**Kick-off: six-axis collaborative arm for vocational colleges**

A national training agency is tendering for a collaborative robot arm. Its colleges will teach machine tending and assembly with it, often with a group standing round the bench. We plan for 2,000 arms a year.

What the arm must do:

- Carry 5 kg, with the load's centre up to 50 mm in front of the tool face.
- Reach 886.5 mm from the shoulder axis to the centre of the last joint.
- Turn every joint 175° each way, at 150°/s for the three nearest the base and 180°/s for the other three.
- Return to a taught point within ±0.1 mm.
- Weigh no more than 30 kg, so that two people can move it.
- Meet ISO 10218-1 and ISO/TS 15066 for work beside people. No cable may hang outside.
- Stop and hold its load in any pose when power fails, yet let people push it by hand to free someone.
- Be sealed to IP54 and work from 0 to 45 °C.
- Let a college technician replace a failed joint with hand tools.

What it must fit:

- The bench plates have four M8 threads on a 148 mm circle and two 6 mm dowels, 146 mm apart on a line 10 mm off centre. The base with its connector, but without the plug, stays inside a 230 mm circle.
- Our control box supplies 48 V DC and CAN through a six-pole M23 cable. A typical cycle may draw 200 W.
- Tools follow ISO 9409-1-50-4-M6. They need 0, 12 or 24 V at 0.8 A, four digital lines and two analogue inputs on an eight-pole M8 socket.

We have turning, milling and grinding, an electronics line and an assembly hall. Suppliers cover forging, sheet metal, all common kinds of casting, plastics, rubber, extrusion, springs, heat treatment, coating, and catalogue drives and bearings.

---

**What the shoulder really carries**

I number the joints J1 to J6 from the base. The reach splits into 408 mm of upper arm, 376 mm of forearm and 102.5 mm of wrist. The longest lever is a little more than that. The tool face stands 94 mm to the side of J6's centre, and the load's centre is 50 mm further out. With the wrist bent it lies √(102.5² + 144²) = 177 mm from J4, so 961 mm from J2.

- J2: 5 kg × 9.81 × 0.961 m = 47 N·m of payload. I allow 15 kg of arm centred 0.44 m out, another 65 N·m. Together: 112 N·m.
- J3: 27 N·m of payload, and about 21 N·m for 7 kg of forearm and wrist at 0.3 m. Together: 48 N·m.
- J4: 8.7 N·m of payload and about 2.3 N·m of wrist. Together: 11 N·m.

One joint size for all six would be simplest. But a joint that suits J2 weighs about 3 kg more than one that suits the wrist, and 9 kg more at 0.8 m adds 71 N·m to J2. That passes the 140 N·m average limit of the reducer I have in mind. The small joint can't serve J3 either, as it peaks at 34 N·m. So there are two sizes, three of each: 140 N·m rated and 207 peak, and 14 rated and 34 peak.

The upper arm stands 140.5 mm beside J1, and the elbow brings the forearm back by 121.5 mm, so the forearm swings only 19 mm beside J1's axis. The wrist then steps out again by 102.5 mm. Folded, the two tubes pass 40 mm apart. A finger has room there; a hand can be caught. The safety controller therefore slows J3 and caps its torque as the tubes close. Both settings are lowered before release until the force measured there is within ISO/TS 15066's limits for a hand. Folding moves will take longer.

J4 can fold the wrist back too. J6's cap then passes the forearm with 102.5 − 60 − 37.5 = 5 mm at most, which can catch a finger. With J5 turned inward the tool flange even strikes the tube, as it reaches 94 mm and has 65. J4 and J5 need a speed and torque limit and a barred zone there, still to be worked out before release.

**One line of parts round a hole**

An error of 0.1 mm at 923 mm, the tool face's longest lever, is 22 arcseconds. A planetary reducer with one arcminute of backlash would already give 0.27 mm. I take strain wave reducers of Ø110 and Ø70 with their own crossed roller bearings, which also carry the tilting load. The flexspline is fixed to the housing and the circular spline drives the output, giving 121:1 and 101:1.

Behind each sits a frameless 48 V motor. The large one peaks at 2.3 N·m, or 278 N·m after 121:1, so the reducer must be 74% efficient to give 207. The small one needs 75%. Full speed is about 3,030 rpm in both.

Everything turns round a hollow output shaft, with a bore of 15 or 8 mm. The wires run through it, and it carries an absolute encoder ring to the back of the joint. The rotor has its own ring for fine position, and the drive board sits behind both. The rotor shaft is 42CrMo4, ground, because bearings, seals and wave generator all run or seat on it.

**Holding without power**

A friction brake that holds 2.1 N·m on the large rotor needs some 330 N of clamp force, and its magnet must pull against all of it. I keep the clamp but never release it. Three nested disc springs, or one in the small joints, pinch a six-pointed steel wheel between bronze faces, and a pin drops between the points. The solenoid then fights a 3.4 N spring and holds with 0.15 A in 56 ohms, 1.3 W. The next point is at most 60° / 101 = 0.6° of joint away at rest.

The clamp slips at 2.1 × 121 = 254 N·m on J2, over twice its load. That lets people push the arm, but not at its far end. Opening J3 against its load from there would take up to (254 + 48) / 0.48 = 629 N, which puts 629 × 0.1025 = 64 N·m on J4, and J4's clamp gives way at 34 plus at most 11 of load. So people have to push at J4's housing. Lifting the outstretched arm there takes about (254 + 112) / 0.784 = 467 N, and opening J3 up to (254 + 48) / 0.376 = 803 N. One disc spring fewer would ease both, but with friction a third below my guess J2 would then slip at 254 × 2/3 × 2/3 = 113 N·m, and a falling arm would not stop. So all three stay, and two labels on opposite sides of the forearm call for two people and point to J4's housing. When power fails at speed, a falling arm runs on while the clamp slips, and how far that is has to be worked out and tested. A catch at full speed hits the pin before the clamp slips. The large wheel therefore has slim, springy spokes, and its pin runs in a hardened bush.

**Joining joints that are full**

A reducer fills the front of each joint, so no screw can come from inside. An outside bolt flange would add some 16 mm to a Ø116 joint and give sleeves something to catch on. Instead I leave a 5 mm seam. Hexagon screws wait in the socket, the output flange passes over their heads through keyholes, twists 10° (13° on the small size), and a thin spanner tightens them through the seam. Ten M4 screws at about 4.5 kN hold 10 × 4500 × 0.15 × 0.049 = 330 N·m by friction, against 207. A rubber band and a sprung steel ring close the seam.

The housings are T-shaped. At 6,000 of each size a year they are die cast in A380 with three slides, and the bores, seats and sockets are then milled. The wall round the reducer is 2.5 mm, and 2.2 mm under the large one's groove. Caps and collars are moulded in PC-ABS. Output flanges are turned from 42CrMo4, because the screw heads bear on narrow slot edges. Brake wheels, pressure washers and encoder plates are cut from sheet.

The upper arm is an extruded 6061 tube, Ø87 with a 5.5 mm wall. At 207 N·m it sees 207,000 / 25,000 mm³ = 8 MPa at its bored ends, before the dowel holes raise it, so stiffness matters and strength doesn't: its bending under payload moves the tool by less than 0.1 mm. The forearm tube is Ø75. Both are bonded and dowelled to their flanges; a keyway leaves 1.2 mm of the forearm's wall at its corners.

The elbow is sand cast in A356, because no slide can leave its curved hollow. Its eight M3 screws to the forearm are the tightest joint in bending: at J3's peak the worst one sees 4 × 207 / (8 × 0.062) = 1.7 kN, against about 2.5 kN of preload. They reach 8.2 mm into the casting. Base and tool flange are turned from 6061, which gives clean registers on both faces.

**Wires that twist**

Slip rings would allow endless turning, which nobody asks for, and would put sliding contacts in the CAN line. I run four PTFE wires from drive to drive: 48 V, ground and a CAN pair. Each shaft's bundle takes its 175° over 103 to 222 mm, so up to 1.7° per millimetre at the tool. That is severe, and its life is the first thing to test. A fifth wire earths the base.

**Building and mending**

Each joint is built and tested alone: stator, rotor and end shield from the rear, reducer and output from the front, then brake, encoders and drive. The forearm is built aside with J4 and the elbow, and J6 gets its tool lead on the bench. The arm then grows from the base, with a draw wire pulling a bundle through each of the other five bare shafts. To replace a joint, the technician takes off caps and rings, slides the rubber bands aside, disconnects the wires at the drives, removes the locating screws, and loosens and untwists the couplings. At the upper arm, collars come off and ordinary screws come out.

**Check against the brief**

- Payload: met on average torque, 112 of 140 N·m at J2, 48 of 140 at J3 and 11 of 14 at J4. Peak torque depends on reducer efficiency, worst with cold grease; to be tested.
- Reach: met, 886.5 mm.
- Travel: missed in places. The bench stops J2 about 100° from upright, and once J3 folds past 160° the wrist can meet the shoulder, so the safety controller keeps the whole arm above a plane at the bench, and the wrist out of a zone round the shoulder. J4 and J5 can't both turn fully either, or the tool flange strikes the forearm. Does the agency accept about 100° at J2, full travel at J3 only with the wrist clear of the shoulder, and at J4 and J5 only with the tool clear of the forearm?
- Speed: missed by J3 in the fold, where it must slow to spare a caught hand, and by J4 and J5 where the wrist passes close to the forearm. Does the agency accept that? Elsewhere to be tested, on 48 V under load.
- Repeatability: to be tested.
- Mass: met, 24 kg by estimate.
- Work beside people: to be tested, and the safety functions still have to be assessed against both standards. Contact is sensed from motor current alone, without torque sensors, the fold can trap a hand, and the wrist can trap a finger against the forearm.
- No outside cables: met.
- Holding without power: met on static torque, 254 against 112 N·m at J2 and 34 against 11 at J4. The clamp's friction, the full-speed catch and the run-on after it are to be tested.
- Freeing someone by hand: possible, but 467 N at J2 and 803 N at J3 are a job for two people, at J3 a hard one with some 400 N from each, and 254 N·m is more than the joint's 207 N·m peak; to be tested.
- IP54 and 0 to 45 °C: to be tested, with motor heat in closed joints.
- Replacing a joint: hand tools suffice, with a thin spanner; to be tried by a technician.
- Bench: met. The bolts and dowels match, and base and connector fit a circle of about 200 mm.
- Supply: 48 V, CAN and M23 met; 200 W to be tested.
- Tool face and socket: met. The tool supply under load and in a short is to be tested.

design.py (build123d, millimetres) builds the pieces and their assembly, and ends with product, the parts list, where each made piece names the folder of its shop programs. Its other words: bodies: what moves as one, the first standing still; joins: how the copies of a body hold; joints: a tree, each at 0 in the pose drawn; stops: copies that meet at the end of a range; couples: gears, screws, belts and cables; springs: their two ends; order: each copy with the way it comes from, and how far; show: about six seconds of the product at work; stands: false if it is held, hung or bolted down; mounted: what a wall, door or bench holds; yearly: how many are made in a year; spec: the ratings, loads, sizes and flows of such a product; drives: what moves each axis; tools: tool points with their payload; harnesses: wires and cables with their ends, holds and runs, cut to length; tolerances: datums, sizes and fits that matter, by piece. Part 1 of 3:

FILE: design.py
"""Six-axis collaborative robot arm: 5 kg payload, 886.5 mm reach, six joint modules in two sizes."""
import math
from functools import cache

from build123d import *


# ---------------------------------------------------------------- axes
SHOULDER_HEIGHT = 122
SHOULDER_OFFSET = 140.5
UPPER_ARM = 408
ELBOW_OFFSET = 121.5
FOREARM = 376
WRIST = 102.5
TOOL_FACE = 94
TRAVEL = 175  # each way from the upright pose; the controller keeps the wrist off the shoulder, which it meets once J3 folds past 160
POSE = (0, -44.3, 98, -36.3, 25.5, 57)
PAYLOAD = 5

# ---------------------------------------------------------------- standard threads: pitch, clearance hole, socket head, key, hexagon across flats and height
PITCH = {2: 0.4, 3: 0.5, 4: 0.7, 6: 1}
CLEARANCE = {2: 2.4, 3: 3.4, 4: 4.5}
SOCKET_HEAD = {2: (3.8, 1.5), 3: (5.5, 2.5), 4: (7, 3)}
HEX_HEAD = {3: (5.5, 2), 4: (7, 2.8)}
DRILL_POINT = 140

# ---------------------------------------------------------------- what both joint sizes share
DRAFT = 1
LEAD_IN = 0.5
SLIP, COUPLING_PLAY, BEARING_BOND = 0.02, 0.05, 0.01  # on the radius: play of a pilot, of a coupling, and of a bearing or wave generator in retaining compound
BOND = 0.04  # glue line
SEAM = 5  # gap between two modules, through which a spanner reaches the coupling screws
LEDGE = 0.8  # the flange stands this far into the seam and carries the sealing band
STEP = 0.5  # the barrel stands this far over neck and branch
BLEND = 2  # between barrel and branch
LINE_WIDE, LINE_DEEP, RIM_LINE, TOOL_LINE = 0.8, 0.3, 4, 8.5  # fine grooves round the large housing and the tool flange, and how far they lie from the seam
SLANT = 15  # of the cap's seam
SKIRT = 2.8  # the cap's bead overlaps the housing
GASKET, GASKET_ROOM = 3, 2  # closed-cell EPDM foam, free and squeezed
LIP_SQUEEZE, LIP_WIDE, BAND_FOOT = 0.6, 0.6, 1.5  # of the sealing band
SPIGOT = 4.5  # height of a flange's slotted spigot
SLOT_WIDE, SLOT_DEEP = 3.2, 1.5  # for the locating screw
LOCATOR_BELOW, LOCATOR_LENGTH, LOCATOR_SINK = 3, 12, 4.5
COVER_THICK, COVER_WIDE = 0.5, 4.6
DOVETAIL_NECK, DOVETAIL_HEAD, DOVETAIL_LONG, DOVETAIL_PLAY = 1.2, 2.6, 1.5, 0.08  # locks the ends of a cover ring
NOTCH_CORNER = 3.5  # of the cable ways
TIE_HOLE, TIE_APART = 4, 9  # cable tie holes beside the window
# Heights over the end shield's back
SHIELD_PLATE, SHIELD_PILOT, SHIELD_LIP, WAVE_SPRING = 3, 3, 1.5, 1
RING_GAP, RING_THICK, WHEEL_THICK, WASHER_THICK = 0.8, 1, 1.5, 1
WHEEL_AT = RING_GAP + RING_THICK
DISCS_AT = WHEEL_AT + WHEEL_THICK + WASHER_THICK
DISC_CONE, SHIM = 0.25, 0.5  # the shim is chosen in steps of 0.1 to leave this cone, where the discs' force hardly changes with their height
ROTOR_HUB, HUB_PILOT = 6.5, 1.5
PRELOAD = 0.2  # wave and disc springs are drawn this much higher than their room; free, they are higher still
POST, CAP_POST, POST_STUD, POST_THREAD = 15, 10, 8, 6
PLATE_THICK, READER_THICK, READ_GAP, CODE_RING, OUTPUT_HUB, HUB_LIP, HUB_SCREW_AT = 3, 3, 0.6, 2, 4.5, 1, 4.5
ROTOR_RING_AT = POST - READER_THICK - READ_GAP - CODE_RING
PLATE_TOP = POST + PLATE_THICK
OUTPUT_RING_AT = PLATE_TOP + READER_THICK + READ_GAP
SHAFT_TOP = OUTPUT_RING_AT + CODE_RING + OUTPUT_HUB
BOARD_AT, BOARD_THICK = PLATE_TOP + POST, 1.6
FINE_PITCH, RELIEF = 0.75, 1.5  # thread of the rotor hub
MOTOR_LEADS_AT, READER_SPAN, READER_SCREWS = 90, 60, 20  # degrees round the axis: from the branch, across a reader, and from its middle to each screw
# Pin brake
PIN_LENGTH, PIN_PLAY, PIN_ROOT, PIN_HEAD_HIGH, STROKE = 7.5, 0.025, 0.5, 2.5, 3
# The plunger's button hangs in a T-slot on the pin, with 0.6 of float all round: each runs in its own bore, and these lie 0.57 apart at worst.
HOOK_D, HOOK_FLOOR, HOOK_WIDE, HOOK_HIGH, HOOK_MOUTH, HOOK_LIP, HOOK_FLOAT = 9, 2.7, 6, 1.2, 3.2, 0.9, 0.6
HOOK_TOP = HOOK_FLOOR + HOOK_HIGH + HOOK_LIP
BUTTON_HIGH, NECK_LONG = 1, 1.2
BUSH_LONG, BUSH_COLLAR, BUSH_PRESS = 6, 1, 0.02
# 48 V for 50 ms pulls the plunger in with 3.5 N, or 2 N with the coil at 100 C. The drive then regulates the current, so it holds with 4.5 N hot or cold.
SOLENOID_D, SOLENOID_LONG, SOLENOID_NOSE, SOLENOID_OHMS, HOLDING_AMPS, PLUNGER_D, PLUNGER_LONG = 13, 12, 8, 56, 0.15, 5, 18.5
# 0.84 N/mm: 0.8 N seated, 2.8 N on the wheel, 3.4 N released. At full speed pin and plunger sink 0.9 (large) or 0.8 (small) between two points.
SPRING_WIRE, SPRING_D, SPRING_FREE, SPRING_COILS = 0.6, 7.4, 10.2, 5
PIN_AT = BUSH_COLLAR + STROKE  # released
PIN_TOP = PIN_AT + HOOK_TOP
PLUNGER_AT = PIN_TOP - HOOK_LIP - BUTTON_HIGH
SPRING_FITTED = POST - PIN_TOP
WHEEL_POINTS = 6
# A drive's sockets: J1 and J4 take the 48 V and CAN wires in the shaft, J2 and J5 those in the branch, J3 the motor, J6 the brake, J7 and J8 the encoders
BRAKE_NETS = ["+48V_BRAKE", "BRAKE"]
ROTOR_ENCODER_NETS = ["+3V3", "GND", "ENC_A", "ENC_B", "ENC_Z"]
OUTPUT_ENCODER_NETS = ["+3V3", "GND", "SPI_CS", "SPI_SCK", "SPI_MISO", "SPI_MOSI"]
TOOL_NETS = ["AI1", "AI2", "IO1", "IO2", "TOOL_SUPPLY", "IO3", "IO4", "GND"]


class Size:
    """One size of joint module. z runs along the joint's axis toward the cap, x along the branch."""

    def __init__(self, **sizes):
        self.__dict__.update(sizes)
        self.barrel = self.neck + STEP
        self.seat = self.branch - self.recess  # the branch's coupling face
        self.flange = self.recess + LEDGE  # thickness of a keyhole flange
        self.face = self.rim - SEAM - self.recess  # the output's coupling face
        self.gear_front = self.face + self.flange_hub
        self.floor = self.bulkhead + self.bulkhead_thick
        self.front_bearing = self.nose + self.seal[1] + SHIELD_LIP
        self.rear_bearing = self.shield - SHIELD_LIP - WAVE_SPRING - self.bearing[2]
        self.brim_thread = self.brim_screw - self.brim - self.outer_wide + 1.2
        self.deck = self.shield - SHIELD_PLATE  # where the end shield seats
        self.hub_at = self.shield + DISCS_AT + DISC_CONE + self.discs * self.disc[2] + SHIM
        self.hub_stop = self.hub_at + HUB_PILOT  # the rotor hub stops on this shoulder
        self.cap_seat = self.shield + BOARD_AT + BOARD_THICK + CAP_POST


LARGE = Size(
    name="Large", neck=57.5, rim=-66, branch=69.5, crease=((0, -26.5), (30, -37), (58, -61.5)),
    cap_seam=43, cap_top=75, cap_edge=8, cap_wall=2.8, bead=60.5, bead_wide=7, cap_screws=4, post_circle=48, well=8,
    # coupling
    recess=3.5, pilot=55, screw=4, screws=10, screw_circle=49, screw_long=12, washer=0, thread=9, keyhole=8.6, twist=10, spigot=43.5,
    # inside of the housing
    room=55, bulkhead=-33, bulkhead_thick=5, nose=-41, nose_r=22.5, sleeve=46, rib_top=-20,
    pocket=53.5, pocket_floor=28, boss=8, window=(-10, 24, 18), tie_at=34,
    # size 25 reducer
    gear="SHG-25-120", gear_bore=55, ratio=121, gear_screws=12, brim_circle=51, brim_screw=30, brim=3, race=42.5, outer_wide=19, spline_wide=11, spline_circle=38.5,
    spline_screws=16, spline_screw=14, spline_grip=7.5, teeth=31.5, spline_pilot=(33, 2.5), cam=(-63, -53), cam_bore=23, flange_hub=7.5, o_ring=(90, 1.5), circlip=(22, 1.2),
    # motor, brake, encoders and drive
    stator=85, stator_bore=52, stack=(-20, 8), end_turns=7, rotor_seat=28, shaft_bore=19, bearing=(25, 37, 7), bearing_name="6805", inner_ring=28.8, seal=(32, 4), inner_seal=(21, 29, 4),
    shield=23, plate=52, hub_thread=24, friction=40, shim=35, reader=(17, 36, 270), code_ring=(49, 30), tube=(18, 15), hub_screw=170,
    wheel=(28, 18.5, 1.5), flank=38, spoke=5.5, spoke_root=8, pin=(31.5, 205), pin_stem=6, pin_head=11, bush=12, bush_collar=14, brake="Large brake",
    disc=(39.6, 25.5, 0.5, 1.3), discs=3, disc_force=110, lead_hole=(37.5, 8), board=52.5, grommet=(4, 9),
    sockets=dict(J1=(-31, 0), J2=(30, 0), J3=(0, 30), J4=(-14, -12), J5=(37, -11), J6=(-38, -11), J7=(-6, -37), J8=(6, -37)),
    leads=dict(J1=32, J2=38, J3=55, J4=34, J5=55, J6=46, J7=55, J8=50), arch=10, motor_leads=("AWG16 PTFE", 9.5, 2.1), shaft_net="+48V",
    rated=140, peak=207, speed=150, motor_torque=2.3,  # the brake slips at 2.1 N m on the rotor
    grams=dict(flexspline=115, outer=510, inner=405, spline=205, cam=205, stator=640, rotor=270, ring=16, reader=4, disc=2.8, inner_seal=2.5, shim=1.8))
SMALL = Size(
    name="Small", neck=37.5, rim=-50, branch=47.5, crease=((0, -24.5), (20, -29), (38, -41.5)),
    cap_seam=29.5, cap_top=60, cap_edge=6, cap_wall=2.2, bead=39.7, bead_wide=6.5, cap_screws=3, post_circle=30, well=7,
    # coupling
    recess=2.5, pilot=35.5, screw=3, screws=8, screw_circle=31, screw_long=10, washer=0.5, thread=7.5, keyhole=6.8, twist=13, spigot=26.5,
    # inside of the housing
    room=35.3, bulkhead=-28, bulkhead_thick=4, nose=-34, nose_r=15.5, sleeve=27.5, rib_top=-17.5,
    pocket=34.3, pocket_floor=19, boss=7, window=(-8, 15, 14), tie_at=21,
    # size 14 reducer
    gear="SHG-14-100", gear_bore=35, ratio=101, gear_screws=8, brim_circle=32, brim_screw=20, brim=2, race=25, outer_wide=12, spline_wide=8.5, spline_circle=22,
    spline_screws=8, spline_screw=12, spline_grip=7, teeth=17.8, spline_pilot=(19, 2), cam=(-48, -41), cam_bore=15, flange_hub=6, o_ring=(55, 1), circlip=(14.3, 1),
    # motor, brake, encoders and drive
    stator=50, stator_bore=30, stack=(-18.5, -4.5), end_turns=4.5, rotor_seat=19.5, shaft_bore=11, bearing=(17, 26, 5), bearing_name="6803", inner_ring=19.9, seal=(23, 3), inner_seal=(13, 19, 3),
    shield=8, plate=33.5, hub_thread=16, friction=28, shim=24, reader=(11, 24, 250), code_ring=(29, 20), tube=(10, 8), hub_screw=205,
    wheel=(19, 14, 2.5), flank=28, spoke=10, spoke_root=1.5, pin=(21.5, 140), pin_stem=4, pin_head=9, bush=5.5, bush_collar=9, brake="Brake",
    disc=(27.7, 17.3, 0.4, 1), discs=1, disc_force=80, lead_hole=(21.5, 5), board=34, grommet=(2.6, 7),
    sockets=dict(J1=(-21, 0), J2=(15, 0), J3=(0, 13.5), J4=(-13, -8), J5=(22, -10.5), J6=(-19, 11), J7=(-10, -19.5), J8=(0.5, -22.5)),
    leads=dict(J1=23, J2=30, J3=50, J4=32, J5=48, J6=40, J7=50, J8=45), arch=8.5, motor_leads=("AWG22 PTFE", 2, 1.2), shaft_net="+48V_FUSED",
    rated=14, peak=34, speed=180, motor_torque=0.45,  # the brake slips at 0.34 N m on the rotor
    grams=dict(flexspline=40, outer=165, inner=95, spline=60, cam=42, stator=110, rotor=40, ring=5, reader=2, disc=1.2, inner_seal=1, shim=0.9))

# ---------------------------------------------------------------- base
BASE_D, BASE_THICK, BASE_BOSS, BASE_BOSS_TOP = 170, 22, 120, 49
BASE_BOLT, BASE_CIRCLE = 9, 148
BASE_DOWEL, BASE_DOWELS = 6, ((-10, 73), (-10, -73))
BASE_SEAT = SHOULDER_HEIGHT + LARGE.face
BASE_FLOOR, EARTH_AT, EARTH_THREAD, EARTH_TAG, INLET_BUNDLE = 9, (0, 20), 6, 0.8, 4.5
BLOCK_WIDE, BLOCK_TOP, BLOCK_FACE, BLOCK_FILLET, BLOCK_BEVEL = 38, 40, 82.5, 11, 2
BEVEL_END, BEVEL_TIP = 64.5, 1  # the side bevels run out in the cutter's cone short of the boss
INLET_AT, INLET_THREAD, INLET_PITCH, INLET_DEEP = 19, 20, 1.5, 12

# ---------------------------------------------------------------- tubes, collars and elbow
UPPER_TUBE = 87
UPPER_BORE, UPPER_SOCKET = 76, 77
ARM_FLANGE, ARM_SPIGOT, ARM_BORE = 6.5, 30, 68
UPPER_LENGTH = UPPER_ARM - 2 * (LARGE.seat + ARM_FLANGE)
COLLAR = ((57.5, 0), (56.2, 8), (53.6, 13.5), (50, 18.5), (47, 24), (45.8, 30))
COLLAR_WALL, COLLAR_CIRCLE, COLLAR_SCREWS, COLLAR_WELL, COLLAR_FLOOR = 2.1, 49, (75, -75), 6.2, 2
FORE_TUBE = 75
FORE_BORE, FORE_SOCKET = 67, 69
FORE_SPIGOT, FORE_WEB, FORE_NECK, FORE_PASSAGE, FORE_HOLLOW = 22, 10, 50, 40, 63
# A dowel clocks each bonded flange: across the upper arm's wall under the collar, and in a keyway inside the forearm
DOWEL, DOWEL_LONG, UPPER_DOWEL_AT, FORE_DOWEL_TOP, KEYWAY_TOP = 6, 10, 13, 36, 36.2
ELBOW_END, ELBOW_CORNER, ELBOW_WALL, ELBOW_RING, ELBOW_FULL = 67.5, 3, 5.5, 12, 2.2
ELBOW_DEEPER = {LARGE: 0, SMALL: 2}  # the forearm's screws reach 2.7 diameters into the sand casting, which then outlasts them
ELBOW_SEAT = -ELBOW_OFFSET - LARGE.face
FORE_SEAT = ELBOW_END - SMALL.recess
FORE_LENGTH = FOREARM - ELBOW_END - SMALL.branch - 2 * SEAM

# ---------------------------------------------------------------- tool flange, to ISO 9409-1-50-4-M6
TOOL_LONG = TOOL_FACE + SMALL.face
TOOL_SPIGOT, TOOL_STEP, TOOL_RECESS, TOOL_RECESS_DEEP = 63, 7, 31.5, 6
TOOL_CIRCLE, TOOL_THREAD, TOOL_DOWEL, TOOL_HOLES_DEEP = 50, 6, 6, 6
TOOL_SOCKET_AT, TOOL_SOCKET_REACH, TOOL_SOCKET_FLAT, TOOL_SOCKET_THREAD, TOOL_SOCKET_PITCH, TOOL_SOCKET_SPOT = 22 - TOOL_LONG, 50, 36.5, 8, 0.5, 12
TOOL_FLOOR, TOOL_BOARD, TOOL_BOARD_THICK, TOOL_SPACER, TOOL_BOARD_SCREWS = -26.5, 52, 2, 3, ((0, 21), (0, -21))
GRIP_LONG, TOOL_BUNDLE = 6, 2.5  # slit rubber bungs that hold cables
TOOL_LOOP = 70  # spare lead, on which the tool end is wired before it is coupled
TOOL_SOCKETS = dict(J1=(19, 0), J2=(5, -11), J3=(-15, 0))  # 48 V, CAN and the tool port


# ================================================================ helpers
def polar(r, angle):
    return r * math.cos(math.radians(angle)), r * math.sin(math.radians(angle))


def spaced(count):
    """Evenly spaced angles that straddle the x axis."""
    return [(k + 0.5) * 360 / count for k in range(count)]


def circle_of(r, count):
    return [polar(r, a) for a in spaced(count)]


def lean(length, angle=DRAFT):
    return length * math.tan(math.radians(angle))


def section(points):
    """A half section (radius, z), to revolve about z."""
    with BuildSketch(Plane.XZ) as half:
        with BuildLine():
            Polyline(*points, close=True)
        make_face()
    return half.sketch


def ring(inner, outer, z0, z1):
    return section([(inner, z0), (outer, z0), (outer, z1), (inner, z1)])


def drilled_depth(d, deep):
    return deep + 1.5 * PITCH[d] + 0.1


def tapped_hole(d, deep):
    """The room of a blind thread, down from z = 0, with the tap drill's run-out and point."""
    core, end = (d - PITCH[d]) / 2, drilled_depth(d, deep)
    with BuildPart() as hole:
        revolve(section([(0, 0), (d / 2, 0), (d / 2, -deep), (core, -deep), (core, -end), (0, -end - lean(core, 90 - DRILL_POINT / 2))]), Axis.Z)
    return hole.part


def seam_plane(s, above=0):
    """The slanted plane of the cap's lower edge, or one parallel to it."""
    return Plane.XY.offset(s.cap_seam + above / math.cos(math.radians(SLANT))).rotated((0, -SLANT, 0))


def branch_plane(s):
    return Plane((s.seat, 0, 0), x_dir=(0, 0, 1), z_dir=(1, 0, 0))


# A coupling's frame: the seat at z = 0, the flange above it, the locating screw along x.
def recess_outline(s):
    return [(s.pilot + LEAD_IN, s.recess), (s.pilot, s.recess - LEAD_IN), (s.pilot, 0)]


def locator_top(s):
    """Radius at which the locating screw's thread begins, under its spot face."""
    return min(s.spigot - SLOT_DEEP + LOCATOR_LENGTH, s.neck - LEAD_IN)


@cache
def socket_room(s, deeper=0):
    """What is machined out of a coupling's socket: pilot recess, ring of threads and the locating screw's hole."""
    radial = Plane((0, 0, -LOCATOR_BELOW), x_dir=(0, 1, 0), z_dir=(1, 0, 0))
    with BuildPart() as room:
        revolve(section([(0, s.recess), *recess_outline(s), (0, 0)]), Axis.Z)
        with Locations(*circle_of(s.screw_circle, s.screws)):
            add(tapped_hole(s.screw, s.thread + deeper))
        with BuildSketch(radial.offset(s.spigot - 1)):
            Circle(3 / 2)
        extrude(amount=s.neck - s.spigot + 1)
        with BuildSketch(radial.offset(locator_top(s))):
            Circle(LOCATOR_SINK / 2)
        extrude(amount=s.neck - locator_top(s) + 3)
    return room.part


def keyholes(s):
    with BuildSketch() as holes:
        for angle in spaced(s.screws):
            with BuildLine(mode=Mode.PRIVATE) as way:
                CenterArc((0, 0), s.screw_circle, angle, s.twist)
            SlotArc(way.edge(), CLEARANCE[s.screw])
            with Locations(polar(s.screw_circle, angle + s.twist)):
                Circle(s.keyhole / 2)
    return holes.sketch


def locating_slot(s):
    with BuildSketch() as slot:
        with Locations((s.spigot - SLOT_DEEP + SLOT_WIDE, 0)):
            SlotOverall(2 * SLOT_WIDE, SLOT_WIDE)
    return slot.sketch


def notches(places, outer):
    """Cable ways cut in from a disc's edge: (angle, inner radius, width)."""
    with BuildSketch() as ways:
        for angle, inner, wide in places:
            with Locations(polar(outer, angle)):
                RectangleRounded(2 * (outer - inner), wide, min(NOTCH_CORNER, wide / 2 - 0.5), rotation=angle)
    return ways.sketch


def bus_way(s):
    return 0, s.sleeve - 1.5, s.window[2] - 2


def plate_ways(s):
    return [bus_way(s), (MOTOR_LEADS_AT, s.lead_hole[0] - s.lead_hole[1] / 2, s.lead_hole[1] + 2), (s.reader[2], s.reader[1] + 1.5, 16)]


def board_ways(s):
    edge = s.board - 6
    return [bus_way(s), (MOTOR_LEADS_AT, edge, s.lead_hole[1] + 4), (s.pin[1], edge + 1, 7), (s.reader[2], edge, 16)]


def brim_screws(s):
    return [polar(s.brim_circle, k * 360 / s.gear_screws) for k in range(s.gear_screws)]


def reader_screws(s):
    return [polar(s.reader[1] - 4, s.reader[2] + side * READER_SCREWS) for side in (-1, 1)]


# ================================================================ joint module: made pieces
@cache
def housing_skin(s, stock=0):
    """The T's outside: a barrel with a swept step near its output end, a slanted rear edge and the blended branch."""
    sweep_line = [(-x, z) for x, z in s.crease[:0:-1]] + list(s.crease)
    with BuildPart() as waist:
        with BuildSketch(Plane.XZ):
            with BuildLine():
                step = Spline(*[(1.01 * x, z) for x, z in sweep_line])
                Polyline(step @ 1, ((step @ 1).X, 2 * s.rim), ((step @ 0).X, 2 * s.rim), step @ 0)
            make_face()
        extrude(amount=s.bead, both=True)
        Cylinder(s.neck, -5 * s.rim, rotation=(0, 0, 180), mode=Mode.SUBTRACT)
    with BuildPart() as skin:
        with Locations((0, 0, s.rim - stock)):
            Cylinder(s.barrel, s.cap_top - s.rim, rotation=(0, 0, 180), align=(Align.CENTER, Align.CENTER, Align.MIN))
        with BuildSketch(Plane((0, 0, 0), x_dir=(0, 0, -1), z_dir=(1, 0, 0))):
            Circle(s.neck)
        extrude(amount=s.branch + stock)
        fillet(skin.edges().filter_by(GeomType.BSPLINE), BLEND)
        add(waist.part, mode=Mode.SUBTRACT)
        split(bisect_by=seam_plane(s, SKIRT), keep=Keep.BOTTOM)
        if s is LARGE:
            line = s.rim + RIM_LINE
            revolve(section([(s.neck + LINE_DEEP, line - LINE_WIDE), (s.neck + LINE_DEEP, line + LINE_WIDE), (s.neck - LINE_DEEP, line)]).rotate(Axis.Z, 180), Axis.Z, mode=Mode.SUBTRACT)
    return skin.part


def room_radius(s, z):
    """The drafted inside of the barrel."""
    return s.room - lean(s.cap_seam + SKIRT - z)


@cache
def housing_rear_room(s, stock=0.5):
    """What the rear slide forms: the ring room round the stator sleeve, with its ribs, and the cored bores."""
    top, deck, stator, seat = s.cap_top, s.deck + stock, s.stator / 2 - stock, s.bearing[1] / 2 - stock
    coils = s.stator / 2 - 1.5
    with BuildPart() as room:
        revolve(section([
            (0, top), (room_radius(s, top), top), (room_radius(s, s.floor + 1), s.floor + 1), (room_radius(s, s.floor) - 1, s.floor),
            (s.sleeve + lean(deck - s.floor) + 1, s.floor), (s.sleeve + lean(deck - s.floor - 1), s.floor + 1), (s.sleeve, deck), (0, deck)]), Axis.Z)
        for count, first, screw, height in ((s.gear_screws, 0, s.screw, s.rib_top), (s.cap_screws, 180 / s.cap_screws, 3, deck)):
            high = height - s.floor + 1
            with BuildSketch(Plane.XY.offset(s.floor - 1)):
                with PolarLocations((s.sleeve + s.room) / 2, count, first):
                    Rectangle(s.room - s.sleeve + 4, 2 * screw + 2 * lean(high))
            extrude(amount=high, taper=DRAFT, mode=Mode.SUBTRACT)
        revolve(section([
            (0, deck), (stator, deck), (stator - lean(deck - s.stack[0]), s.stack[0] + stock), (coils, s.stack[0] + stock), (coils - 0.3, s.floor + 0.8), (coils - 1.1, s.floor),
            (seat, s.floor), (seat - 0.3, s.front_bearing + stock), (0, s.front_bearing + stock)]), Axis.Z)
    return room.part


@cache
def housing_branch_room(s, stock=0.5):
    """What the branch slide forms: a pocket down to the barrel, with a boss for each screw."""
    mouth = s.seat + stock
    with BuildPart() as room:
        with BuildSketch(branch_plane(s).offset(stock)) as plan:
            Circle(s.pocket)
            with PolarLocations(s.spigot + 1 + s.boss, s.screws, 180 / s.screws):
                SlotOverall(2 * s.boss, s.boss, mode=Mode.SUBTRACT)
            with Locations((s.spigot + 1 + s.boss, 0)):
                SlotOverall(2 * s.boss, s.boss, mode=Mode.SUBTRACT)
            fillet([v for v in plan.sketch_local.vertices() if abs(math.hypot(v.X, v.Y) - s.pocket) < 0.01], 1.5)
        extrude(amount=s.pocket_floor - mouth, taper=DRAFT)
        Cylinder(s.barrel + STEP, 2 * s.cap_top, rotation=(0, 0, 180), mode=Mode.SUBTRACT)
    return room.part


def lip_radius(s):
    """A bearing's shoulder touches the outer ring only."""
    return s.inner_ring / 2 + 0.6


def housing_front_outline(s):
    """Reducer bore, bulkhead, nose and seal seat."""
    seal, seal_end = s.seal[0] / 2, s.nose + s.seal[1]
    return [(s.gear_bore + LEAD_IN, s.rim), (s.gear_bore, s.rim + LEAD_IN), (s.gear_bore, s.bulkhead), (s.nose_r, s.bulkhead), (s.nose_r, s.nose),
            (seal + LEAD_IN, s.nose), (seal, s.nose + LEAD_IN), (seal, seal_end), (lip_radius(s), seal_end), (lip_radius(s), s.front_bearing)]


def window_outline(s):
    z0, z1, wide = s.window
    with BuildSketch(branch_plane(s)) as window:
        with Locations(((z0 + z1) / 2, 0)):
            SlotOverall(z1 - z0, wide)
        with Locations((s.tie_at, TIE_APART / 2), (s.tie_at, -TIE_APART / 2)):
            Circle(TIE_HOLE / 2)
    return window.sketch


def window_floor(s):
    return s.sleeve + 3.5


@cache
def make_housing(s):
    stator, seat = s.stator / 2, s.bearing[1] / 2 + BEARING_BOND
    with BuildPart() as housing:
        add(housing_skin(s))
        add(housing_rear_room(s), mode=Mode.SUBTRACT)
        add(housing_branch_room(s), mode=Mode.SUBTRACT)
        # reducer, seal, bearing and stator seats, and the deck for the end shield
        revolve(section([
            (0, s.rim), *housing_front_outline(s), (seat, s.front_bearing), (seat, s.stack[0]), (stator, s.stack[0]),
            (stator, s.deck - LEAD_IN), (stator + LEAD_IN, s.deck), (s.plate + 0.5, s.deck), (s.plate + 0.5, s.shield), (0, s.shield)]), Axis.Z, mode=Mode.SUBTRACT)
        with Locations(Plane.XY.offset(s.bulkhead).reverse()):
            with Locations(*brim_screws(s)):
                add(tapped_hole(s.screw, s.brim_thread), mode=Mode.SUBTRACT)
        with Locations(*[(x, y, s.deck) for x, y in circle_of(s.post_circle, s.cap_screws)]):
            add(tapped_hole(3, POST_THREAD), mode=Mode.SUBTRACT)
        with Locations(branch_plane(s)):
            add(socket_room(s), mode=Mode.SUBTRACT)
        extrude(window_outline(s), amount=window_floor(s) - s.seat, mode=Mode.SUBTRACT)
    return housing.part


def cap_outline(s, inset):
    """The cap's dome, or the room in it: drafted side, rounded (large) or bevelled (small) edge, flat top."""
    low, top = s.cap_seam - lean(s.bead, SLANT) - 2, s.cap_top - inset
    foot = s.barrel - inset + lean(s.cap_seam - low)
    crown = foot - lean(top - low)
    with BuildSketch(Plane.XZ) as half:
        Polygon((0, low), (foot, low), (crown, top), (0, top), align=None)
        corner = half.vertices().group_by(Axis.Y)[-1].sort_by(Axis.X)[-1]
        if s is LARGE:
            fillet(corner, s.cap_edge - inset)
        else:
            chamfer(corner, s.cap_edge - 0.6 * inset)
            fillet([v for v in half.vertices() if v.X > 1 and v.Y > low + 1], 4 - inset)
    return half.sketch.rotate(Axis.Z, 180)


GROOVE_PITCH, GROOVE_WIDE, GROOVE_DEEP, GROOVES, PLAIN_FIELD = 6, 2, 1, 17, (30, 76)
FACET_FROM, FACET_SLOPE = 25, 28
CAP_FLOOR = 2.2


def cap_facets(s, inset):
    """The planes of the small cap's two lens-shaped side facets."""
    sides = (1, -1) if s is SMALL else ()
    return [Plane((0, side * FACET_FROM, s.cap_top), x_dir=(1, 0, 0), z_dir=(0, *polar(1, 90 - side * FACET_SLOPE))).offset(-inset) for side in sides]


@cache
def cap_skin(s):
    with BuildPart() as skin:
        revolve(section([(0, 0), (s.bead + lean(s.cap_seam), 0), (s.bead - lean(s.cap_top - s.cap_seam), s.cap_top), (0, s.cap_top)]).rotate(Axis.Z, 180), Axis.Z)
        split(bisect_by=seam_plane(s, s.bead_wide), keep=Keep.BOTTOM)
        fillet(skin.edges().sort_by(Axis.Z)[-1], 1)
        revolve(cap_outline(s, 0), Axis.Z)
        split(bisect_by=seam_plane(s), keep=Keep.TOP)
        for facet in cap_facets(s, 0):
            split(bisect_by=facet, keep=Keep.BOTTOM)
        if s is LARGE:  # ribbed top, round a plain field
            with BuildSketch(Plane.XY.offset(s.cap_top - GROOVE_DEEP)):
                with GridLocations(GROOVE_PITCH, 0, GROOVES, 1):
                    Rectangle(GROOVE_WIDE, 2 * s.bead)
                Rectangle(*PLAIN_FIELD, mode=Mode.SUBTRACT)
                with Locations(*circle_of(s.post_circle, s.cap_screws)):
                    Circle(s.well / 2 + 2, mode=Mode.SUBTRACT)
            extrude(amount=2 * GROOVE_DEEP, mode=Mode.SUBTRACT)
        with BuildSketch(Plane.XY.offset(s.cap_top + 1)):
            with Locations(*circle_of(s.post_circle, s.cap_screws)):
                Circle(s.well / 2)
        extrude(amount=s.cap_seat + CAP_FLOOR - s.cap_top - 1, taper=DRAFT, mode=Mode.SUBTRACT)
    return skin.part


@cache
def cap_room(s):
    """The cap's inside: skirt, shoulder for the gasket, screw bosses and holes."""
    skirt = s.barrel + 0.05
    with BuildPart() as room:
        revolve(section([(0, 0), (skirt + lean(s.cap_top, 0.6), 0), (skirt, s.cap_top), (0, s.cap_top)]).rotate(Axis.Z, 180), Axis.Z)
        split(bisect_by=seam_plane(s, SKIRT + GASKET_ROOM), keep=Keep.BOTTOM)
        revolve(cap_outline(s, s.cap_wall), Axis.Z)
        split(bisect_by=seam_plane(s), keep=Keep.TOP)
        for facet in cap_facets(s, s.cap_wall):
            split(bisect_by=facet, keep=Keep.BOTTOM)
        with BuildSketch(Plane.XY.offset(s.cap_top)):
            with PolarLocations(s.post_circle + s.well / 2, s.cap_screws, 180 / s.cap_screws):
                SlotCenterToCenter(s.well, s.well + 3.6)
        extrude(amount=s.cap_seat - s.cap_top, taper=DRAFT, mode=Mode.SUBTRACT)
        with BuildSketch(Plane.XY.offset(s.cap_seat)):
            with Locations(*circle_of(s.post_circle, s.cap_screws)):
                Circle(CLEARANCE[3] / 2 + 0.1)
        extrude(amount=CAP_FLOOR)
    return room.part


@cache
def make_cap(s):
    with BuildPart() as cap:
        add(cap_skin(s))
        add(cap_room(s), mode=Mode.SUBTRACT)
    return cap.part


def gasket_ovals(s):
    """Half axes of the gasket's outer and inner edge."""
    return [((r - 0.3) / math.cos(math.radians(SLANT)), r) for r in (s.barrel, s.barrel - 3.1)]


def make_cap_gasket(s):
    with BuildPart() as gasket:
        with BuildSketch():
            outer, inner = gasket_ovals(s)
            Ellipse(*outer)
            Ellipse(*inner, mode=Mode.SUBTRACT)
        extrude(amount=GASKET)
    return gasket.part


def flange_edge(s, thick):
    """Spigot, coupling face and pilot rim that all flanges share."""
    rim = s.pilot - COUPLING_PLAY
    return [(s.spigot - LEAD_IN, -SPIGOT), (s.spigot, LEAD_IN - SPIGOT), (s.spigot, 0), (rim - LEAD_IN, 0), (rim, LEAD_IN), (rim, thick)]


SHAFT_SEAT, NOSE_ROOM = -3, 0.8  # where the output shaft stands in its flange, and the room there round the rotor shaft's nose


def shaft_seat_top(s):
    return s.flange_hub - s.inner_seal[2] - NOSE_ROOM


def output_flange_outline(s):
    """Outside and bore, each from the spigot to the reducer. The bore holds the output shaft and the inner seal."""
    pilot, top, bore, mouth = s.spline_pilot[0] - SLIP, s.flange_hub + s.spline_pilot[1] - 0.5, s.tube[0] / 2, s.tube[1] / 2
    room, seal, ledge, floor = s.inner_seal[0] / 2 + NOSE_ROOM, s.inner_seal[1] / 2, s.flange_hub - s.inner_seal[2], shaft_seat_top(s)
    outside = [*flange_edge(s, s.flange), (s.race, s.flange), (s.race, s.flange_hub), (pilot, s.flange_hub), (pilot, top - 0.4), (pilot - 0.4, top)]
    inside = [(mouth + 1, -SPIGOT), (mouth, 1 - SPIGOT), (mouth, SHAFT_SEAT), (bore, SHAFT_SEAT), (bore, floor - 0.3), (bore + 0.3, floor), (room, floor), (room, ledge),
              (seal, ledge), (seal, s.flange_hub - LEAD_IN), (seal + 0.3, s.flange_hub), (pilot - 3, s.flange_hub), (pilot - 3, top)]
    return outside, inside


def turned(outline):
    outside, inside = outline
    return section([*outside, *inside[::-1]])


def counterbore(d):
    return SOCKET_HEAD[d][0] + 0.5


def make_output_flange(s):
    with BuildPart() as flange:
        revolve(turned(output_flange_outline(s)), Axis.Z)
        extrude(keyholes(s), amount=s.flange, mode=Mode.SUBTRACT)
        extrude(locating_slot(s), amount=-SPIGOT, mode=Mode.SUBTRACT)
        with Locations(Plane.XY.offset(-SPIGOT).reverse()):
            with Locations(*circle_of(s.spline_circle, s.spline_screws)):
                CounterBoreHole(CLEARANCE[s.screw] / 2, counterbore(s.screw) / 2, SPIGOT + s.flange_hub - s.spline_grip)
    return flange.part


SHAFT_PRESS, SHAFT_PLAY, SCREW_FLAT = 0.015, 0.005, 0.3  # on the output shaft's radius: in its flange, in its hub, and under the hub's set screw


def output_shaft_outline(s, stock=0):
    seat, outer, bore = s.tube[0] / 2 + SHAFT_PRESS + stock, s.tube[0] / 2 - SHAFT_PLAY + stock, s.tube[1] / 2
    held, long = shaft_seat_top(s) - SHAFT_SEAT, s.shield + SHAFT_TOP - s.face - SHAFT_SEAT
    outside = [(seat - 0.3, 0), (seat, 0.3), (seat, held), (outer, held), (outer, long - 0.3), (outer - 0.3, long)]
    return outside, [(bore + 0.2, 0), (bore, 0.2), (bore, long - 0.2), (bore + 0.2, long)]


def make_output_shaft(s):  # carries the cables and the output encoder's ring
    outside, _ = outline = output_shaft_outline(s)
    with BuildPart() as shaft:
        revolve(turned(outline), Axis.Z)
        with Locations((s.tube[0] / 2 - SCREW_FLAT, 0, outside[-1][1] - OUTPUT_HUB)):
            Box(2, s.tube[0], OUTPUT_HUB, align=(Align.MIN, Align.CENTER, Align.MIN), mode=Mode.SUBTRACT)
    return shaft.part


DRIVE_FLAT, JOURNAL_PRESS = 0.8, 0.005  # depth of the rotor shaft's flats, and its bearings' interference on the radius


def rotor_shaft_outline(s, stock=0):
    """From the inner seal's track and the wave generator's seat over seal and bearing seat, magnet seat and rear bearing seat to the hub's thread."""
    nose, cam, seat = s.inner_seal[0] / 2 + stock, s.cam_bore / 2 - BEARING_BOND + stock, s.bearing[0] / 2 + JOURNAL_PRESS + stock
    magnet, thread, bore = s.rotor_seat / 2 - BOND, s.hub_thread / 2, s.shaft_bore / 2
    tip, front, top = s.gear_front - s.inner_seal[2], s.cam[0] - 2.7, s.hub_at + ROTOR_HUB
    shoulder, collar, stop = s.front_bearing + s.bearing[2], s.stack[0] - 2.5, s.hub_stop
    outside = [(nose - 0.3 - stock, tip), (nose, tip + 1), (nose, front), (cam - 0.4 - stock, front), (cam, front + 0.4 + stock), (cam, s.cam[1]),
               (seat - 0.4, s.cam[1]), (seat, s.cam[1] + 1), (seat, shoulder), (magnet, shoulder), (magnet, collar),
               (magnet + 1, collar), (magnet + 1, s.stack[0]), (magnet, s.stack[0]), (magnet, s.rear_bearing - 0.3), (magnet - 0.3, s.rear_bearing), (seat, s.rear_bearing),
               (seat, stop - 0.3), (seat - 0.1 - stock, stop), (thread, stop), (thread, top - 0.6), (thread - 0.6, top)]
    return outside, [(bore + 0.3, tip), (bore, tip + 0.3), (bore, top - 0.3), (bore + 0.3, top)]


def rotor_shaft_grooves(s):
    """Circlip groove (DIN 471) and thread relief: radius, from, to."""
    return [(s.circlip[0] / 2, s.cam[0] - s.circlip[1] - 0.1, s.cam[0]), (s.hub_thread / 2 - 0.6, s.hub_stop, s.hub_stop + RELIEF)]


def clutch_flats(s):
    """How far the two flats at the brake end lie from the axis, and where they begin."""
    return s.bearing[0] / 2 - DRIVE_FLAT, s.rear_bearing + s.bearing[2]


def make_rotor_shaft(s):
    flat, start = clutch_flats(s)
    with BuildPart() as shaft:
        revolve(turned(rotor_shaft_outline(s)), Axis.Z)
        for root, z0, z1 in rotor_shaft_grooves(s):
            revolve(ring(root, root + 2, z0, z1), Axis.Z, mode=Mode.SUBTRACT)
        with Locations((s.cam_bore / 2 - DRIVE_FLAT, 0, s.cam[1])):  # keys the bonded wave generator
            Box(4, s.cam_bore, 20, align=(Align.MIN, Align.CENTER, Align.MAX), mode=Mode.SUBTRACT)
        with Locations((0, 0, start)), PolarLocations(flat, 2):  # key friction ring and pressure washer
            Box(4, s.bearing[0], 20, align=(Align.MIN, Align.CENTER, Align.MIN), mode=Mode.SUBTRACT)
    return shaft.part


BEARING_FLOAT = 0.01  # the middle of G7: the rear bearing slides under its wave spring


def end_shield_outline(s):
    """z = 0 is the shield's back."""
    seat, pilot, nose, under = s.bearing[1] / 2 + BEARING_FLOAT, s.stator / 2 - SLIP, s.rear_bearing - s.shield, -SHIELD_PLATE - SHIELD_PILOT
    outside = [(s.nose_r, nose), (s.nose_r, under), (pilot - LEAD_IN, under), (pilot, under + LEAD_IN), (pilot, -SHIELD_PLATE), (s.plate, -SHIELD_PLATE), (s.plate, 0)]
    return outside, [(seat + LEAD_IN, nose), (seat, nose + LEAD_IN), (seat, -SHIELD_LIP), (lip_radius(s), -SHIELD_LIP), (lip_radius(s), 0)]


def make_end_shield(s):
    with BuildPart() as shield:
        revolve(turned(end_shield_outline(s)), Axis.Z)
        extrude(notches([bus_way(s)], s.plate), amount=-SHIELD_PLATE, mode=Mode.SUBTRACT)
        with Locations(*circle_of(s.post_circle, s.cap_screws)):
            Hole(CLEARANCE[3] / 2)
        with Locations(polar(*s.pin)):
            Hole(s.bush / 2)
        with Locations(polar(s.lead_hole[0], MOTOR_LEADS_AT)):
            Hole(s.lead_hole[1] / 2)
    return shield.part


RING_PLAY, WASHER_PLAY = 0.05, 0.1  # on the rotor shaft


def keyed_bore(s, play):
    with BuildSketch() as bore:
        Circle(s.bearing[0] / 2 + play)
        Rectangle(2 * (clutch_flats(s)[0] + play), s.friction, mode=Mode.INTERSECT)
    return bore.sketch


def friction_ring_outline(s):
    """With its bore as narrow as between the flats."""
    bore, foot, low, cone = clutch_flats(s)[0] + RING_PLAY, s.inner_ring / 2 - 0.1, -SHIELD_LIP - WAVE_SPRING, DRIVE_FLAT + 0.3
    return [(foot, low), (foot, RING_GAP), (s.friction / 2, RING_GAP), (s.friction / 2, WHEEL_AT)], [(bore + cone, low), (bore, low + cone), (bore, WHEEL_AT)]


def make_friction_ring(s):
    with BuildPart() as friction:
        revolve(turned(friction_ring_outline(s)), Axis.Z)
        extrude(keyed_bore(s, RING_PLAY), amount=POST, both=True, mode=Mode.SUBTRACT)
    return friction.part


def make_pressure_washer(s):  # the clutch's second face, which turns with the disc springs
    with BuildPart() as washer:
        with BuildSketch():
            Circle(s.friction / 2 + 0.5)
            add(keyed_bore(s, WASHER_PLAY), mode=Mode.SUBTRACT)
        extrude(amount=WASHER_THICK)
    return washer.part


def brake_wheel_outline(s):
    """The pin's head bears on a point's flank, below its corner. The large wheel's spokes are slim: they bring 0.19 J to a catch at full speed, and spring under its 1.5 kN."""
    tip, root, wide = s.wheel
    knee, half = tip - lean((s.spoke - wide) / 2, 90 - s.flank), s.spoke / 2
    with BuildSketch() as star:
        for angle in spaced(WHEEL_POINTS):
            Polygon((0, -half), (knee, -half), (tip, -wide / 2), (tip, wide / 2), (knee, half), (0, half), align=None, rotation=s.pin[1] + angle)
        Circle(root)
        fillet([v for v in star.vertices() if abs(math.hypot(v.X, v.Y) - root) < 0.01], s.spoke_root)
        Circle(s.bearing[0] / 2 + 0.15, mode=Mode.SUBTRACT)
    return star.sketch


def make_brake_wheel(s):
    with BuildPart() as wheel:
        extrude(brake_wheel_outline(s), amount=WHEEL_THICK)
    return wheel.part


def brake_pin_outline(s, stock=0):
    """z = 0 is under the head, whose lower edge is square so that the wheel can't lift it."""
    stem, head, hook = s.pin_stem / 2 - PIN_PLAY + stock, s.pin_head / 2, HOOK_D / 2
    shoulder = [(head, PIN_HEAD_HIGH), (hook, PIN_HEAD_HIGH)] if head > hook else []
    outside = [(stem - 0.4 - stock, -PIN_LENGTH), (stem, 0.4 + stock - PIN_LENGTH), (stem, 0), (head, 0), *shoulder, (hook, HOOK_TOP)]
    return outside, [(0, -PIN_LENGTH), (0, HOOK_TOP)]


def make_brake_pin(s):
    with BuildPart() as pin:
        revolve(turned(brake_pin_outline(s)), Axis.Z)
        fillet(pin.edges().filter_by(GeomType.CIRCLE).filter_by_position(Axis.Z, -0.01, 0.01).sort_by(SortBy.RADIUS)[0], PIN_ROOT)
        with BuildSketch(Plane.YZ), Locations((0, HOOK_FLOOR)):
            Rectangle(HOOK_WIDE, HOOK_HIGH, align=(Align.CENTER, Align.MIN))
            Rectangle(HOOK_MOUTH, HOOK_TOP, align=(Align.CENTER, Align.MIN))
        extrude(amount=HOOK_D, both=True, mode=Mode.SUBTRACT)
    return pin.part


def brake_bush_outline(s, stock=0):
    """z = 0 is under its collar, on which the pin's head lands."""
    seat, collar, bore = s.bush / 2 + BUSH_PRESS, s.bush_collar / 2, s.pin_stem / 2
    outside = [(seat - 0.3, -BUSH_LONG), (seat + stock, 0.3 + stock - BUSH_LONG), (seat + stock, 0), (collar, 0), (collar, BUSH_COLLAR)]
    return outside, [(bore - stock, -BUSH_LONG), (bore - stock, BUSH_COLLAR - PIN_ROOT - stock), (bore + PIN_ROOT, BUSH_COLLAR)]


def make_brake_bush(s):  # the large one is hardened, and thick enough to spread the blow over the aluminium
    with BuildPart() as bush:
        revolve(turned(brake_bush_outline(s)), Axis.Z)
    return bush.part


def make_brake_spring():
    with BuildPart() as spring:
        revolve(ring(SPRING_D / 2 - SPRING_WIRE, SPRING_D / 2, 0, SPRING_FITTED), Axis.Z)
    return spring.part


RING_BOND = 0.015  # glue line under a code ring


def rotor_hub_outline(s):
    """The nut that loads the disc springs and carries the rotor's code ring; thread lock holds it on its shoulder."""
    rim, spigot, thread, seat = s.code_ring[0] / 2 - 0.5, s.code_ring[1] / 2 - RING_BOND, s.hub_thread / 2, s.shield + ROTOR_RING_AT - s.hub_at
    pilot = s.bearing[0] / 2 + SLIP
    outside = [(rim - 0.3, 0), (rim, 0.3), (rim, seat), (spigot, seat), (spigot, ROTOR_HUB - 0.3), (spigot - 0.3, ROTOR_HUB)]
    return outside, [(pilot + 0.3, 0), (pilot, 0.3), (pilot, HUB_PILOT), (thread, HUB_PILOT), (thread, ROTOR_HUB)]


def hub_flats(s):
    return s.code_ring[0] - 3


def make_rotor_hub(s):
    with BuildPart() as hub:
        revolve(turned(rotor_hub_outline(s)), Axis.Z)
        Box(hub_flats(s), s.code_ring[0], 20, mode=Mode.INTERSECT)  # spanner flats
    return hub.part


def output_hub_outline(s):
    """Its lip stops on the output shaft's end, and so sets the read gap."""
    spigot, bore, mouth, stop = s.code_ring[1] / 2 - RING_BOND, s.tube[0] / 2, s.tube[1] / 2, CODE_RING + OUTPUT_HUB
    rim, high = s.code_ring[1] / 2 + 3.5, stop + HUB_LIP
    outside = [(spigot - 0.3, 0), (spigot, 0.3), (spigot, CODE_RING), (rim, CODE_RING), (rim, high - 0.3), (rim - 0.3, high)]
    return outside, [(bore + 0.4, 0), (bore, 0.4), (bore, stop), (mouth, stop), (mouth, high - LEAD_IN), (mouth + LEAD_IN, high)]


def make_output_hub(s):
    with BuildPart() as hub:
        revolve(turned(output_hub_outline(s)), Axis.Z)
        with BuildSketch(Plane.YZ):  # set screw
            with Locations((0, HUB_SCREW_AT)):
                Circle(3 / 2)
        extrude(amount=s.code_ring[0], mode=Mode.SUBTRACT)
    return hub.part


def encoder_plate_outline(s):
    with BuildSketch() as plate:
        Circle(s.plate)
        add(notches(plate_ways(s), s.plate), mode=Mode.SUBTRACT)
    return plate.sketch


def make_encoder_plate(s):
    with BuildPart() as plate:
        extrude(encoder_plate_outline(s), amount=PLATE_THICK)
        Hole(s.tube[0] / 2 + 1)
        with Locations(*circle_of(s.post_circle, s.cap_screws)):
            Hole(CLEARANCE[3] / 2)
        with Locations(*reader_screws(s)):
            Hole(CLEARANCE[2] / 2)
        with Locations(polar(*s.pin)):
            Hole(SOLENOID_NOSE / 2)
    return plate.part


def drive_board_outline(s):
    with BuildSketch() as board:
        Circle(s.board)
        add(notches(board_ways(s), s.board), mode=Mode.SUBTRACT)
        Circle(s.grommet[1] / 2, mode=Mode.SUBTRACT)
    return board.sketch


BOARD_HOLE = 3.2


def make_drive_board(s):
    with BuildPart() as board:
        extrude(drive_board_outline(s), amount=BOARD_THICK)
        with Locations(*circle_of(s.post_circle, s.cap_screws)):
            Hole(BOARD_HOLE / 2)
    return board.part


def make_sealing_band(s):  # 50 Shore A; its greased lip presses on the next housing's rim
    inner, outer = s.pilot - 0.25, s.neck - COVER_THICK + 0.1  # stretched on the flange, squeezed by the cover ring
    with BuildPart() as band:
        revolve(section([(inner, 0), (outer, 0), (outer, SEAM + LIP_SQUEEZE), (outer - LIP_WIDE, SEAM + LIP_SQUEEZE), (inner, BAND_FOOT)]), Axis.Z)
    return band.part


def dovetail(play=0):
    """The tab on a cover ring's end at x = 0, with a stub of the strip; grown by the play, it is the room in the other end."""
    neck, head = DOVETAIL_NECK / 2, DOVETAIL_HEAD / 2
    with BuildSketch() as tab:
        Polygon((0, -neck), (DOVETAIL_LONG, -head), (DOVETAIL_LONG, head), (0, neck), (0, COVER_WIDE), (-1, COVER_WIDE), (-1, -COVER_WIDE), (0, -COVER_WIDE), align=None)
        if play:
            offset(amount=play, kind=Kind.INTERSECTION)
    return tab.sketch


def make_cover_ring(s):  # sprung over the housing and drawn shut on the band, which keeps its dovetail under tension
    with BuildPart() as cover:
        revolve(ring(s.neck - COVER_THICK, s.neck, 0, COVER_WIDE).rotate(Axis.Z, 180), Axis.Z)
        with BuildSketch(Plane((0, 0, COVER_WIDE / 2), x_dir=(0, 1, 0), z_dir=(1, 0, 0))):
            Rectangle(2 * DOVETAIL_LONG, COVER_WIDE + 1, align=(Align.MIN, Align.CENTER))
            add(dovetail(DOVETAIL_PLAY), mode=Mode.INTERSECT)
            add(dovetail(), mode=Mode.SUBTRACT)
        extrude(amount=s.neck + 1, mode=Mode.SUBTRACT)
    return cover.part

# ================================================================ base, arms and tool end
def base_outline():
    top, hollow = BASE_SEAT + LARGE.recess, LARGE.spigot + 0.5
    outside = [(BASE_D / 2 - 1, 0), (BASE_D / 2, 1), (BASE_D / 2, BLOCK_TOP), (BASE_BOSS / 2, BLOCK_TOP), (BASE_BOSS / 2, BASE_BOSS_TOP - 1), (BASE_BOSS / 2 - 1, BASE_BOSS_TOP),
               (LARGE.neck, BASE_BOSS_TOP), (LARGE.neck, top)]
    inside = [(0, 0), (0, BASE_FLOOR), (hollow, BASE_FLOOR), (hollow, BASE_SEAT), *[(r, BASE_SEAT + z) for r, z in recess_outline(LARGE)[::-1]]]
    return outside, inside


def base_island():
    """The boss and the connector block, seen from above."""
    with BuildSketch(Plane.XY.offset(BASE_THICK)) as island:
        Circle(BASE_BOSS / 2)
        Rectangle(BASE_D, BLOCK_WIDE, align=(Align.MIN, Align.CENTER))
        fillet([v for v in island.vertices() if 0 < v.X < BASE_BOSS / 2], BLOCK_FILLET)
    return island.sketch


def block_bevels():
    """What is bevelled off the connector block's three upper edges."""
    deep, side = BLOCK_BEVEL + BEVEL_TIP, BLOCK_WIDE / 2 + BEVEL_TIP
    vee = [(0, BLOCK_TOP - deep), (deep + 1, BLOCK_TOP + 1), (-deep - 1, BLOCK_TOP + 1)]
    with BuildPart() as bevels:
        with BuildSketch(Plane.YZ.offset(BEVEL_END)), Locations((side, 0), (-side, 0)):
            Polygon(*vee, align=None)
        extrude(amount=BLOCK_FACE - BEVEL_END)
        with Locations((BEVEL_END, side, BLOCK_TOP - deep), (BEVEL_END, -side, BLOCK_TOP - deep)):
            Cone(0, deep + 1, deep + 1, align=(Align.CENTER, Align.CENTER, Align.MIN))
        with BuildSketch(Plane.XZ), Locations((BLOCK_FACE + BEVEL_TIP, 0)):
            Polygon(*vee, align=None)
        extrude(amount=BLOCK_WIDE, both=True)
    return bevels.part


def make_base():
    inlet = Plane((BLOCK_FACE, 0, INLET_AT), x_dir=(0, 1, 0), z_dir=(1, 0, 0))
    with BuildPart() as base:
        revolve(turned(base_outline()), Axis.Z)
        with BuildSketch(Plane.XY.offset(BASE_THICK)):
            Circle(BASE_D / 2 + 5)
            add(base_island(), mode=Mode.SUBTRACT)
        extrude(amount=BLOCK_TOP - BASE_THICK, mode=Mode.SUBTRACT)
        split(bisect_by=inlet, keep=Keep.BOTTOM)
        add(block_bevels(), mode=Mode.SUBTRACT)
        with Locations((0, 0, BASE_SEAT)):
            add(socket_room(LARGE), mode=Mode.SUBTRACT)
        with Locations(*circle_of(BASE_CIRCLE / 2, 4)):
            Hole(BASE_BOLT / 2)
        with Locations(*BASE_DOWELS):
            Hole(BASE_DOWEL / 2)
        with Locations((*EARTH_AT, BASE_FLOOR)):
            add(tapped_hole(4, EARTH_THREAD), mode=Mode.SUBTRACT)
        with Locations(inlet):
            Hole(INLET_THREAD / 2, INLET_DEEP)
            Hole((INLET_THREAD - INLET_PITCH) / 2, BLOCK_FACE - LARGE.spigot + 4)
    return base.part


def upper_arm_flange_outline():
    socket, top = UPPER_SOCKET / 2 - BOND, ARM_FLANGE + ARM_SPIGOT
    outside = [*flange_edge(LARGE, LARGE.recess), (LARGE.pilot - 1, LARGE.recess), (LARGE.pilot - 1, ARM_FLANGE), (socket, ARM_FLANGE), (socket, top - 1), (socket - 0.6, top)]
    return outside, [(ARM_BORE / 2 + 1, -SPIGOT), (ARM_BORE / 2, 1 - SPIGOT), (ARM_BORE / 2, top - 1), (ARM_BORE / 2 + 1, top)]


def collar_screws():
    return [polar(COLLAR_CIRCLE, half + a) for half in (0, 180) for a in COLLAR_SCREWS]


def dowel_hole(z, angle=0, floor=0):
    """A radial hole's floor, to extrude outward."""
    with BuildSketch(Plane((*polar(floor, angle), z), x_dir=(0, 0, 1), z_dir=(*polar(1, angle), 0))) as hole:
        Circle(DOWEL / 2)
    return hole.sketch


def make_upper_arm_flange():
    with BuildPart() as flange:
        revolve(turned(upper_arm_flange_outline()), Axis.Z)
        extrude(locating_slot(LARGE), amount=-SPIGOT, mode=Mode.SUBTRACT)
        with Locations(*circle_of(LARGE.screw_circle, LARGE.screws)):
            Hole(CLEARANCE[LARGE.screw] / 2)
        with Locations(*collar_screws()):
            Hole(3 / 2)
        extrude(dowel_hole(ARM_FLANGE + UPPER_DOWEL_AT), amount=UPPER_TUBE, mode=Mode.SUBTRACT)
    return flange.part


def tube_outline(outer, bore, socket, deep, long):
    """A tube with a bored socket in each end."""
    end = [(socket / 2 + LEAD_IN, 0), (socket / 2, LEAD_IN), (socket / 2, deep), (bore / 2, deep)]
    return [(outer / 2, 0), (outer / 2, long)], [*end, *[(r, long - z) for r, z in end[::-1]]]


def upper_arm_tube_outline():
    return tube_outline(UPPER_TUBE, UPPER_BORE, UPPER_SOCKET, ARM_SPIGOT + 1, UPPER_LENGTH)


def forearm_tube_outline():
    return tube_outline(FORE_TUBE, FORE_BORE, FORE_SOCKET, FORE_SPIGOT, FORE_LENGTH)


def make_upper_arm_tube():
    with BuildPart() as tube:
        revolve(turned(upper_arm_tube_outline()), Axis.Z)
        for z in (UPPER_DOWEL_AT, UPPER_LENGTH - UPPER_DOWEL_AT):
            extrude(dowel_hole(z), amount=UPPER_TUBE, mode=Mode.SUBTRACT)
    return tube.part


def make_forearm_tube():
    with BuildPart() as tube:
        revolve(turned(forearm_tube_outline()), Axis.Z)
        Box(KEYWAY_TOP, DOWEL + 2 * SLIP, FORE_LENGTH, align=(Align.MIN, Align.CENTER, Align.MIN), mode=Mode.SUBTRACT)
    return tube.part


def collar_section(inset):
    """The solid under the collar's outer face (inset 0) or its inner one."""
    rows = [(r - inset * (1.15 if 10 < z < 20 else 1), z) for r, z in COLLAR]
    with BuildSketch(Plane.XZ) as half:
        with BuildLine():
            Spline(*rows, tangents=((-0.05, 1), (-0.1, 1)))
            Polyline(rows[-1], (0, rows[-1][1]), (0, 0), rows[0])
        make_face()
    return half.sketch.rotate(Axis.Z, -90)


COLLAR_SEAT = ARM_FLANGE - LARGE.recess


@cache
def collar_skin():
    high = COLLAR[-1][1]
    with BuildPart() as skin:
        revolve(collar_section(0), Axis.Z, 180)
        split(bisect_by=Plane.YZ.rotated((0, -0.6, 0)).offset(0.02), keep=Keep.TOP)  # draft on the butt faces
        with BuildSketch(Plane.XY.offset(high)):
            with Locations(*collar_screws()[:2]):
                Circle(COLLAR_WELL / 2 + lean(high - COLLAR_SEAT - COLLAR_FLOOR, 0.6))
        extrude(amount=COLLAR_SEAT + COLLAR_FLOOR - high, taper=0.6, mode=Mode.SUBTRACT)
    return skin.part


@cache
def collar_room():
    high = COLLAR[-1][1]
    with BuildPart() as room:
        revolve(collar_section(COLLAR_WALL), Axis.Z, 180)
        with BuildSketch(Plane.XY.offset(high)):
            for angle in COLLAR_SCREWS:
                with Locations(polar(COLLAR_CIRCLE + 4, angle)):
                    SlotCenterToCenter(8, COLLAR_WELL + 4, rotation=angle)
        extrude(amount=COLLAR_SEAT - high, taper=DRAFT, mode=Mode.SUBTRACT)
        with BuildSketch(Plane.XY.offset(COLLAR_SEAT)):
            with Locations(*collar_screws()[:2]):
                Circle(CLEARANCE[3] / 2 + 0.1)
        extrude(amount=COLLAR_FLOOR)
    return room.part


def make_collar_half():
    with BuildPart() as collar:
        add(collar_skin())
        add(collar_room(), mode=Mode.SUBTRACT)
    return collar.part


def forearm_flange_outline():
    """Without the spanner groove."""
    socket, start = FORE_SOCKET / 2 - BOND, SMALL.recess + SEAM
    top = start + FORE_SPIGOT
    outside = [*flange_edge(SMALL, SMALL.flange), (socket, SMALL.flange), (socket, top - 0.4), (socket - 0.4, top)]
    inside = [(FORE_PASSAGE / 2 + 1, -SPIGOT), (FORE_PASSAGE / 2, 1 - SPIGOT), (FORE_PASSAGE / 2, start + FORE_WEB - 1), (FORE_PASSAGE / 2 + 1, start + FORE_WEB),
              (FORE_HOLLOW / 2, start + FORE_WEB), (FORE_HOLLOW / 2, top)]
    return outside, inside


SPANNER_GROOVE = (FORE_NECK / 2, SMALL.flange, SMALL.recess + SEAM)
FORE_DOWEL_AT = SMALL.recess + SEAM + FORE_WEB / 2


def make_forearm_flange():
    with BuildPart() as flange:
        revolve(turned(forearm_flange_outline()), Axis.Z)
        revolve(ring(SPANNER_GROOVE[0], SMALL.neck, *SPANNER_GROOVE[1:]), Axis.Z, mode=Mode.SUBTRACT)
        extrude(keyholes(SMALL), amount=SMALL.flange, mode=Mode.SUBTRACT)
        extrude(locating_slot(SMALL), amount=-SPIGOT, mode=Mode.SUBTRACT)
        extrude(dowel_hole(FORE_DOWEL_AT, 90, FORE_DOWEL_TOP - DOWEL_LONG), amount=DOWEL_LONG, mode=Mode.SUBTRACT)
    return flange.part


# The elbow's frame: x along J3 away from its module, y along the forearm.
ELBOW_LARGE = Plane((ELBOW_SEAT, 0, 0), x_dir=(0, -1, 0), z_dir=(-1, 0, 0))
ELBOW_SMALL = Plane((0, FORE_SEAT, 0), x_dir=(-1, 0, 0), z_dir=(0, 1, 0))
ELBOW_PIVOT = Vector(-SMALL.neck - ELBOW_CORNER, LARGE.neck + ELBOW_CORNER)


def elbow_sections(wall):
    """Circles that fan round the inner corner, from the large end to the small one."""
    wide, high, faces = SMALL.neck - ELBOW_PIVOT.X, LARGE.neck + ELBOW_PIVOT.Y, []
    for angle in range(0, 91, 15):
        way = Vector(polar(1, angle - 90))
        reach = (abs(way.X / wide) ** ELBOW_FULL + abs(way.Y / high) ** ELBOW_FULL) ** (-1 / ELBOW_FULL)
        with BuildSketch(Plane(ELBOW_PIVOT + way * (reach + ELBOW_CORNER) / 2, x_dir=-way, z_dir=(*polar(1, angle), 0))) as round_section:
            Circle((reach - ELBOW_CORNER) / 2 - wall)
        faces.append(round_section.sketch.face())
    return faces


@cache
def elbow_skin(stock=0):
    sections = elbow_sections(0)
    with BuildPart() as skin:
        loft(sections)
        extrude(sections[0], amount=ELBOW_PIVOT.X - ELBOW_SEAT + LARGE.recess + stock, dir=(-1, 0, 0))
        extrude(sections[-1], amount=ELBOW_END - ELBOW_PIVOT.Y + stock, dir=(0, 1, 0))
    return skin.part


@cache
def elbow_room(stock=0, prints=10):
    """The cored hollow, with a ring left at each end for the coupling's threads."""
    with BuildPart() as room:
        loft(elbow_sections(ELBOW_WALL))
        for plane in (ELBOW_LARGE, ELBOW_SMALL):
            split(bisect_by=plane.offset(-ELBOW_RING), keep=Keep.BOTTOM)
        for plane, s in ((ELBOW_LARGE, LARGE), (ELBOW_SMALL, SMALL)):
            with BuildSketch(plane.offset(prints)):
                Circle(s.spigot + 0.5 - stock)
            extrude(amount=-prints - ELBOW_RING - 1)
    return room.part
